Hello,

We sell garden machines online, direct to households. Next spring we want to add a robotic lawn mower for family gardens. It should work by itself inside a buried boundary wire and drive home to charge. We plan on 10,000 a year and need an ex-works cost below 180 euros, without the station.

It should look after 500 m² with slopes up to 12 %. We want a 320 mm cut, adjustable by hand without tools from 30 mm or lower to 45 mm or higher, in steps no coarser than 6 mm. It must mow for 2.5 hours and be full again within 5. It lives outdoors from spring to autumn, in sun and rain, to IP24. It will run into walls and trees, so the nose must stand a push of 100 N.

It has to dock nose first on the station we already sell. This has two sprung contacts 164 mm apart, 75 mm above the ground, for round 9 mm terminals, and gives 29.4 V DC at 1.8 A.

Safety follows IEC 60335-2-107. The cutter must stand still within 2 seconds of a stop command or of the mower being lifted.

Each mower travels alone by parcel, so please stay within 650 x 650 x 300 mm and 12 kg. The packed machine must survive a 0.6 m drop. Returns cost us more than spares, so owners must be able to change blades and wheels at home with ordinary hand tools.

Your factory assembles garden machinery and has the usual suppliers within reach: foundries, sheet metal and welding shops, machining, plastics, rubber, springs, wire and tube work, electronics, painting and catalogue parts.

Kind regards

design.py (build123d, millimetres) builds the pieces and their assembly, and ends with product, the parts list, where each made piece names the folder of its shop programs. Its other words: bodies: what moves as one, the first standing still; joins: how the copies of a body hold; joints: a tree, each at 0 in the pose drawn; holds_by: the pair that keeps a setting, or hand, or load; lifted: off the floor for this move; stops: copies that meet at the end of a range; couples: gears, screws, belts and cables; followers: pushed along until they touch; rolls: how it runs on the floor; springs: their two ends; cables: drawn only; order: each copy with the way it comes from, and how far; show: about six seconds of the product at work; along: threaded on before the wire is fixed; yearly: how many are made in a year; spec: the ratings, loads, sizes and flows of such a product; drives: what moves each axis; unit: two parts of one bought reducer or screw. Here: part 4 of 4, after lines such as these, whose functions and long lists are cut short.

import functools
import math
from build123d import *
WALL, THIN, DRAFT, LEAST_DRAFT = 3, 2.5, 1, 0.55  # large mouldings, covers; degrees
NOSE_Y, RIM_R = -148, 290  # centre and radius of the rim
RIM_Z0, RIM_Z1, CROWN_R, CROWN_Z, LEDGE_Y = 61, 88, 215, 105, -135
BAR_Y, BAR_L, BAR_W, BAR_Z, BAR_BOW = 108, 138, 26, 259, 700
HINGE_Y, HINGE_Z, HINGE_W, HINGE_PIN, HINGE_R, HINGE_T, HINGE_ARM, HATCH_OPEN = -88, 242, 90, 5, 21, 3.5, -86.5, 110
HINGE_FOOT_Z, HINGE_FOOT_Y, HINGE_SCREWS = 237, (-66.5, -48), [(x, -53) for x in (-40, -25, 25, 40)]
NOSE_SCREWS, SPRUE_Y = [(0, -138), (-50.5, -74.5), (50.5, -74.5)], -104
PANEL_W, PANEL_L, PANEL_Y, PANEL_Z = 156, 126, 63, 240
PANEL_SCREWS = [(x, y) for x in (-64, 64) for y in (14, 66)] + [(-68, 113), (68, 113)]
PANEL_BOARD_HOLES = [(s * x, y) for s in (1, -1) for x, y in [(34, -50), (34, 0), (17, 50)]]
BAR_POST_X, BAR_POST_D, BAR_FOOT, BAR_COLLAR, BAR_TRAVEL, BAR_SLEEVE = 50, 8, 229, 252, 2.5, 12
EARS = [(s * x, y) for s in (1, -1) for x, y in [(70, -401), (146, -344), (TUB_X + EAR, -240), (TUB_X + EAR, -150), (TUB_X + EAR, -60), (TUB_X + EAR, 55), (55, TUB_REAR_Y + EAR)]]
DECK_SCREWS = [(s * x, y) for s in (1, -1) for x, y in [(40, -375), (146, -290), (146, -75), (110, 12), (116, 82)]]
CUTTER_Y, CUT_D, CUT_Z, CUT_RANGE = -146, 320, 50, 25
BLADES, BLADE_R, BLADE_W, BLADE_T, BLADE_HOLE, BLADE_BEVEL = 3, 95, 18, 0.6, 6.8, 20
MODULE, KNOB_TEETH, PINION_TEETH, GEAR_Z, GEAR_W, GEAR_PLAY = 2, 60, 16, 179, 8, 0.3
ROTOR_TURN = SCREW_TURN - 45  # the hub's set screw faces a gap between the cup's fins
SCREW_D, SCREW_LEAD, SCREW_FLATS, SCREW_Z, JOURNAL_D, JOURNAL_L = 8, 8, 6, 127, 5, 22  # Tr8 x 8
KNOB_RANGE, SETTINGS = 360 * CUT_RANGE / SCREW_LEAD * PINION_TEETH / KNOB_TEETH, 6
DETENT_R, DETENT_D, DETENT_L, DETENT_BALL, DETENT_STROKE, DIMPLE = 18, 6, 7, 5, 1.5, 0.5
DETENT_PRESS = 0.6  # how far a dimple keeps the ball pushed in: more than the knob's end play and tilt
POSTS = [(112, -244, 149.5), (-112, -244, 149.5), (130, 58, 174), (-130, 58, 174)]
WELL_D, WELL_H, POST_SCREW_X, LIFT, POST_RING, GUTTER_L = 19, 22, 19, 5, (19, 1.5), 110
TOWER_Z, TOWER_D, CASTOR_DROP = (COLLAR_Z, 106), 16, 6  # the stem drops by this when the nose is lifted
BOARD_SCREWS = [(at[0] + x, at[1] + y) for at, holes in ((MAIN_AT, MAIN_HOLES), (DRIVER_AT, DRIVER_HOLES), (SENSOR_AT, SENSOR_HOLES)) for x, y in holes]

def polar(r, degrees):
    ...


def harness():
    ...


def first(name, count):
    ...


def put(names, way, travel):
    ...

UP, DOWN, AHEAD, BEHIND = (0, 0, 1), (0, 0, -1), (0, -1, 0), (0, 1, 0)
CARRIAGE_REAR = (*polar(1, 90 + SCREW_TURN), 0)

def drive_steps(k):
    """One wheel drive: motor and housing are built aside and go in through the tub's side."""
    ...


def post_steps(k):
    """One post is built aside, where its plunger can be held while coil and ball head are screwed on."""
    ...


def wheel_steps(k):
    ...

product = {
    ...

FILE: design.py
    "stops": [
        {"joint": "cutting height", "at": 0, "between": ["Cup cap-1", "Top clip-1"]},
        {"joint": "cutting height", "at": -CUT_RANGE, "between": ["Motor cup-1", "Drum-1"]},
        *[{"joint": "detent", "at": at, "between": ["Detent ball-1", "Detent-1"]} for at in (-DETENT_PRESS, DETENT_STROKE - DETENT_PRESS)],
        {"joint": "castor.slide", "at": 0, "between": ["Castor stem-1", "Castor bush-1"]},
        {"joint": "castor.slide", "at": -CASTOR_DROP, "between": ["Castor clip-1", "Castor bush-2"]},
        {"joint": "shell lift", "at": 0, "between": ["Plunger-1", "Lid-1"]},
        {"joint": "shell lift", "at": LIFT, "between": ["Plunger-1", "Post cap-1"]},
        {"joint": "hatch", "at": 0, "between": ["Hatch-1", "Shell-1"]},
        {"joint": "hatch", "at": HATCH_OPEN, "between": ["Hatch hinge-1", "Console nose-1"]},
        *[{"joint": f"stop switch {k}", "at": at, "between": [f"Stop switch plunger-{k}", f"Stop switch-{k}"]} for k in (1, 2) for at in (0, BAR_TRAVEL)],
        {"joint": "stop bar", "at": 0, "between": ["Stop washer-1", "Panel-1"]},
        {"joint": "stop bar", "at": BAR_TRAVEL, "between": ["Stop bar-1", "Panel-1"]},
    ],
    "couples": [
        {"follows": "height screw", "drive": "knob", "ratio": -KNOB_TEETH / PINION_TEETH, "between": ["Pinion-1", "Knob gear-1"]},
        {"follows": "cutting height", "drive": "height screw", "ratio": -SCREW_LEAD / 360, "between": ["Height nut-1", "Height screw-1"], "unit": True},
    ],
    "drives": [
        {"joint": "left wheel", "by": ["Gearmotor-1", "Gearmotor shaft-1"], "rated": 4.5, "peak": 9, "speed": 200, "brake": False},
        {"joint": "right wheel", "by": ["Gearmotor-2", "Gearmotor shaft-2"], "rated": 4.5, "peak": 9, "speed": 200, "brake": False},
        {"joint": "cutter", "by": ["Cutter motor-1", "Cutter motor shaft-1"], "rated": 0.2, "peak": 0.3, "speed": 30000, "brake": False},
    ],
    "rolls": {"along": AHEAD, "wheels": [["left wheel", "Wheel-1"], ["right wheel", "Wheel-2"], ["castor wheel", "Castor wheel-1"]]},
    "springs": [
        *[{"copy": f"Lift spring-{k}", "from": ["shell", [x, y, z - WELL_H + THIN]], "to": ["chassis", [x, y, z]]} for k, (x, y, z) in enumerate(POSTS, 1)],
        *[{"copy": f"Stop spring-{k}", "from": ["shell", [x, BAR_Y, PANEL_Z]], "to": ["stop bar", [x, BAR_Y, BAR_COLLAR]]} for k, x in enumerate((BAR_POST_X, -BAR_POST_X), 1)],
    ],
    # Rails. Battery: 24 V (21 to 29.4), through the main switch and a 15 A fuse; 7.3 A at rated loads, 12 A at the peaks, on 1.5 mm2.
    #   Motors: the same through the 16 A stop relay, which closes once a resistor has charged the capacitors behind it; the controller reads that rail, and so finds a welded contact.
    #   Logic: 3.3 V, 0.6 A, from the main board's converter, which the battery or the dock feeds, each through a diode. 5 V, 0.1 A, on the driver board, from a fused lead that the stop relay doesn't open.
    #   Charge: 29.4 V, 1.8 A, from the pins through a 3 A fuse, a diode, a shunt and a switch to the pack's own charge port; the controller shuts it off when full, under 0 and over 45 C.
    # Stop: the coils of stop relay and wheel relay run through both stop switches and a latch, so they stay off until the controller arms them anew.
    #   The cutter also stops when the hatch is open, the shell lifted, the castor has dropped or the tilt passes 20 degrees.
    # Gearmotors: a DRV8870 each, limited to 2 A, by red and black leads; the dropped wheel relay parts them from their drivers and shorts them. Encoders: four cores to the controller.
    #   An obstacle shows as a step in their current, or by the accelerometer's interrupt.
    # Cutter: the driver board's bridge, limited to 8 A, by three phases and six cores for Hall sensors and thermistor, looped for the carriage's travel; five cores from the main board.
    #   When its enable drops, it brakes at 12 A back into the battery, through a diode past the stop relay, and then shorts the phases: 1 g m2 stops in under 2 s.
    #   If its rail passes 32 V, as it does with the main switch off, it shorts them at once.
    # Boundary coils, infrared pair, castor sensor and front posts: sensor board, nine cores to the main board. Rear posts and the pack's thermistor: straight to the main board.
    # Keys, display, buzzer, hatch sensor and stop switches: panel board, eight cores through the shell's grommet and the lid's M12 connector.
    "cables": harness(),
    "order": [
        {"put": ["Tub-1"]},
        put("Castor bush-1", DOWN, 20), put("Castor bush-2", UP, 30), put(first("Nose grommet", 2), UP, 40), put("Main switch-1", BEHIND, 30),
        *drive_steps(1), *drive_steps(2),
        {"group": "deck", "steps": [
            {"put": ["Deck-1"]}, put(first("Charging pin", 2), AHEAD, 35), put(first("Pin washer", 2), BEHIND, 15), put(first("Pin nut", 2), BEHIND, 15), put(first("Ring terminal", 2), BEHIND, 15),
            put(first("Terminal nut", 2), BEHIND, 15), put(first("Eye holder", 2), AHEAD, 15), put(["Infrared emitter-1", "Infrared receiver-1"], BEHIND, 15)]},
        put("@deck", DOWN, 60), put(first("Deck screw", len(DECK_SCREWS)), DOWN, 50),
        {"group": "castor", "steps": [
            {"put": ["Castor fork-1"]}, put("Castor stem-1", UP, 20), put("Stem nut-1", DOWN, 60), put("Castor magnet-1", UP, 10),
            {"group": "castor wheel", "steps": [{"put": ["Castor wheel-1"]}, put("Castor sleeve-1", (1, 0, 0), 30)]},
            put("@castor wheel", DOWN, 50), put("Castor bolt-1", (1, 0, 0), 50), put("Castor nut-1", (-1, 0, 0), 20)]},
        put("@castor", DOWN, 60), put("Castor clip-1", (-1, 0, 0), 15), put("Castor cap-1", UP, 30),
        {"group": "cutter", "steps": [
            {"put": ["Motor cup-1"]}, put("Cutter seal-1", DOWN, 15), put(first("Screw O-ring", 4), UP, 100), put(["Cutter motor-1", "Cutter motor shaft-1"], UP, 120), put(first("Cutter motor screw", 4), DOWN, 30),
            put("Rotor hub-1", DOWN, 20), put("Hub set screw-1", (*polar(1, ROTOR_TURN), 0), 35), put("Hub screw-1", DOWN, 20), put("Drum-1", DOWN, 100),
            {"group": "cup cap", "steps": [
                {"put": ["Height screw-1", "Height nut-1"]}, put("Cup cap-1", UP, 30), put(first("Nut screw", 2), DOWN, 20), put("Top clip-1", CARRIAGE_REAR, 15), put("Pinion-1", UP, 15)]},
            put("@cup cap", UP, 80), put(first("Cup cap screw", 4), UP, 20), put("Foot clip-1", CARRIAGE_REAR, 20)]},
        put("Cup wiper-1", UP, 100), put("@cutter", UP, 130), put(first("Drum screw", 4), UP, 90),
        put("Shield-1", DOWN, 80), put(first("Shield washer", 4), DOWN, 60), put(first("Shield screw", 4), DOWN, 60),
        put("Battery-1", UP, 100), {"group": "strap", "steps": [{"put": ["Battery strap-1"]}, put("Battery pad-1", DOWN, 70)]},
        put("@strap", UP, 90), put(first("Strap screw", 2), UP, 90),
        put(["Main board-1", "Driver board-1", "Sensor board-1"], UP, 90), put(first("Board screw", len(BOARD_SCREWS)), UP, 90),
        put("Lid seal-1", UP, 70),
        {"group": "lid", "steps": [
            {"put": ["Lid-1"]}, put("Vent-1", DOWN, 60), put("Console socket-1", UP, 30), put("Socket nut-1", DOWN, 30), put(["Detent-1", "Detent ball-1"], DOWN, 30),
            put("Knob gear-1", DOWN, 70), put("Knob O-ring-1", UP, 40), put("Height knob-1", UP, 40), put("Knob screw-1", UP, 30),
            put(first("Post board", 4), DOWN, 30), put(first("Post board screw", 8), DOWN, 30),
            *[step for k in range(1, 5) for step in post_steps(k)], put(first("Post cap screw", 8), UP, 50)]},
        put("@lid", UP, 100), put(first("Lid screw", len(EARS)), UP, 60), put("Console plug-1", UP, 30),
        {"group": "shell", "steps": [
            {"put": ["Shell-1"]}, put(first("Ball socket", 4), DOWN, 40), put("Console grommet-1", UP, 30),
            {"group": "panel", "steps": [
                {"put": ["Panel-1"]}, put(["Pane-1", "Catch magnet-1"], UP, 15), put(first("Stop spring", 2), UP, 25), put("Stop bar-1", UP, 30),
                put(first("Stop washer", 2), DOWN, 20), put(first("Stop screw", 2), DOWN, 30), put("Keypad-1", DOWN, 30),
                {"group": "panel board", "steps": [{"put": ["Panel board-1"]}, put("Display-1", UP, 15), *[put([f"Stop switch-{k}", f"Stop switch plunger-{k}"], UP, 15) for k in (1, 2)]]},
                put("@panel board", DOWN, 30), put(first("Panel board screw", len(PANEL_BOARD_HOLES)), DOWN, 30)]},
            put("@panel", UP, 40),
            {"group": "hatch", "steps": [{"put": ["Hatch-1"]}, put(first("Hatch magnet", 2), DOWN, 30), put("Hatch hinge-1", DOWN, 40), put(first("Hinge screw", len(HINGE_SCREWS)), DOWN, 35)]},
            put("@hatch", UP, 50), put("Console nose-1", UP, 50), put(first("Console screw", len(NOSE_SCREWS + PANEL_SCREWS)), DOWN, 40)]},
        put("@shell", UP, 160),
        *wheel_steps(1), *wheel_steps(2),
        {"group": "disc", "steps": [{"put": ["Cutter disc-1"]}, put(first("Blade insert", BLADES), UP, 15), put(first("Blade", BLADES), DOWN, 15), put(first("Blade screw", BLADES), DOWN, 20)]},
        put("@disc", DOWN, 40), put(first("Disc screw", 3), DOWN, 30),
    ],
    "show": [
        {"move": {"hatch": HATCH_OPEN}, "seconds": 0.8},
        {"move": {"knob": -0.6 * KNOB_RANGE}, "seconds": 1},
        {"move": {"hatch": 0, "cutter": 720}, "seconds": 0.7},
        {"move": {"roll": 500, "cutter": 4320}, "seconds": 2.2, "steady": True},
        {"move": {"roll": 800, "cutter": 6120}, "seconds": 1.1, "steady": True},
        {"move": {"stop bar": BAR_TRAVEL, "cutter": 6480}, "seconds": 0.4},
        {"move": {"stop bar": 0}, "seconds": 0.3},
    ],
    "spec": {
        "size": [580, 590, None],
        "grams": 10000,
        "volts": 24,
        "watts": 65,  # the mean while it mows; 145 at the motors' rated loads
        "run_hours": 2.5,
        "ip": 24,
        "work": [{"drive": "knob", "by": "finger", "out": "cutting height", "travel": CUT_RANGE, "newtons": 30}],  # the cutter's weight and the wiper's drag
        "loads": [{"on": "Deck-1", "newtons": 100, "way": BEHIND, "at": [0, NOSE_Y - RIM_R, RIM_Z0 + 4]}],  # driven against a wall until the wheels slip
    },
}
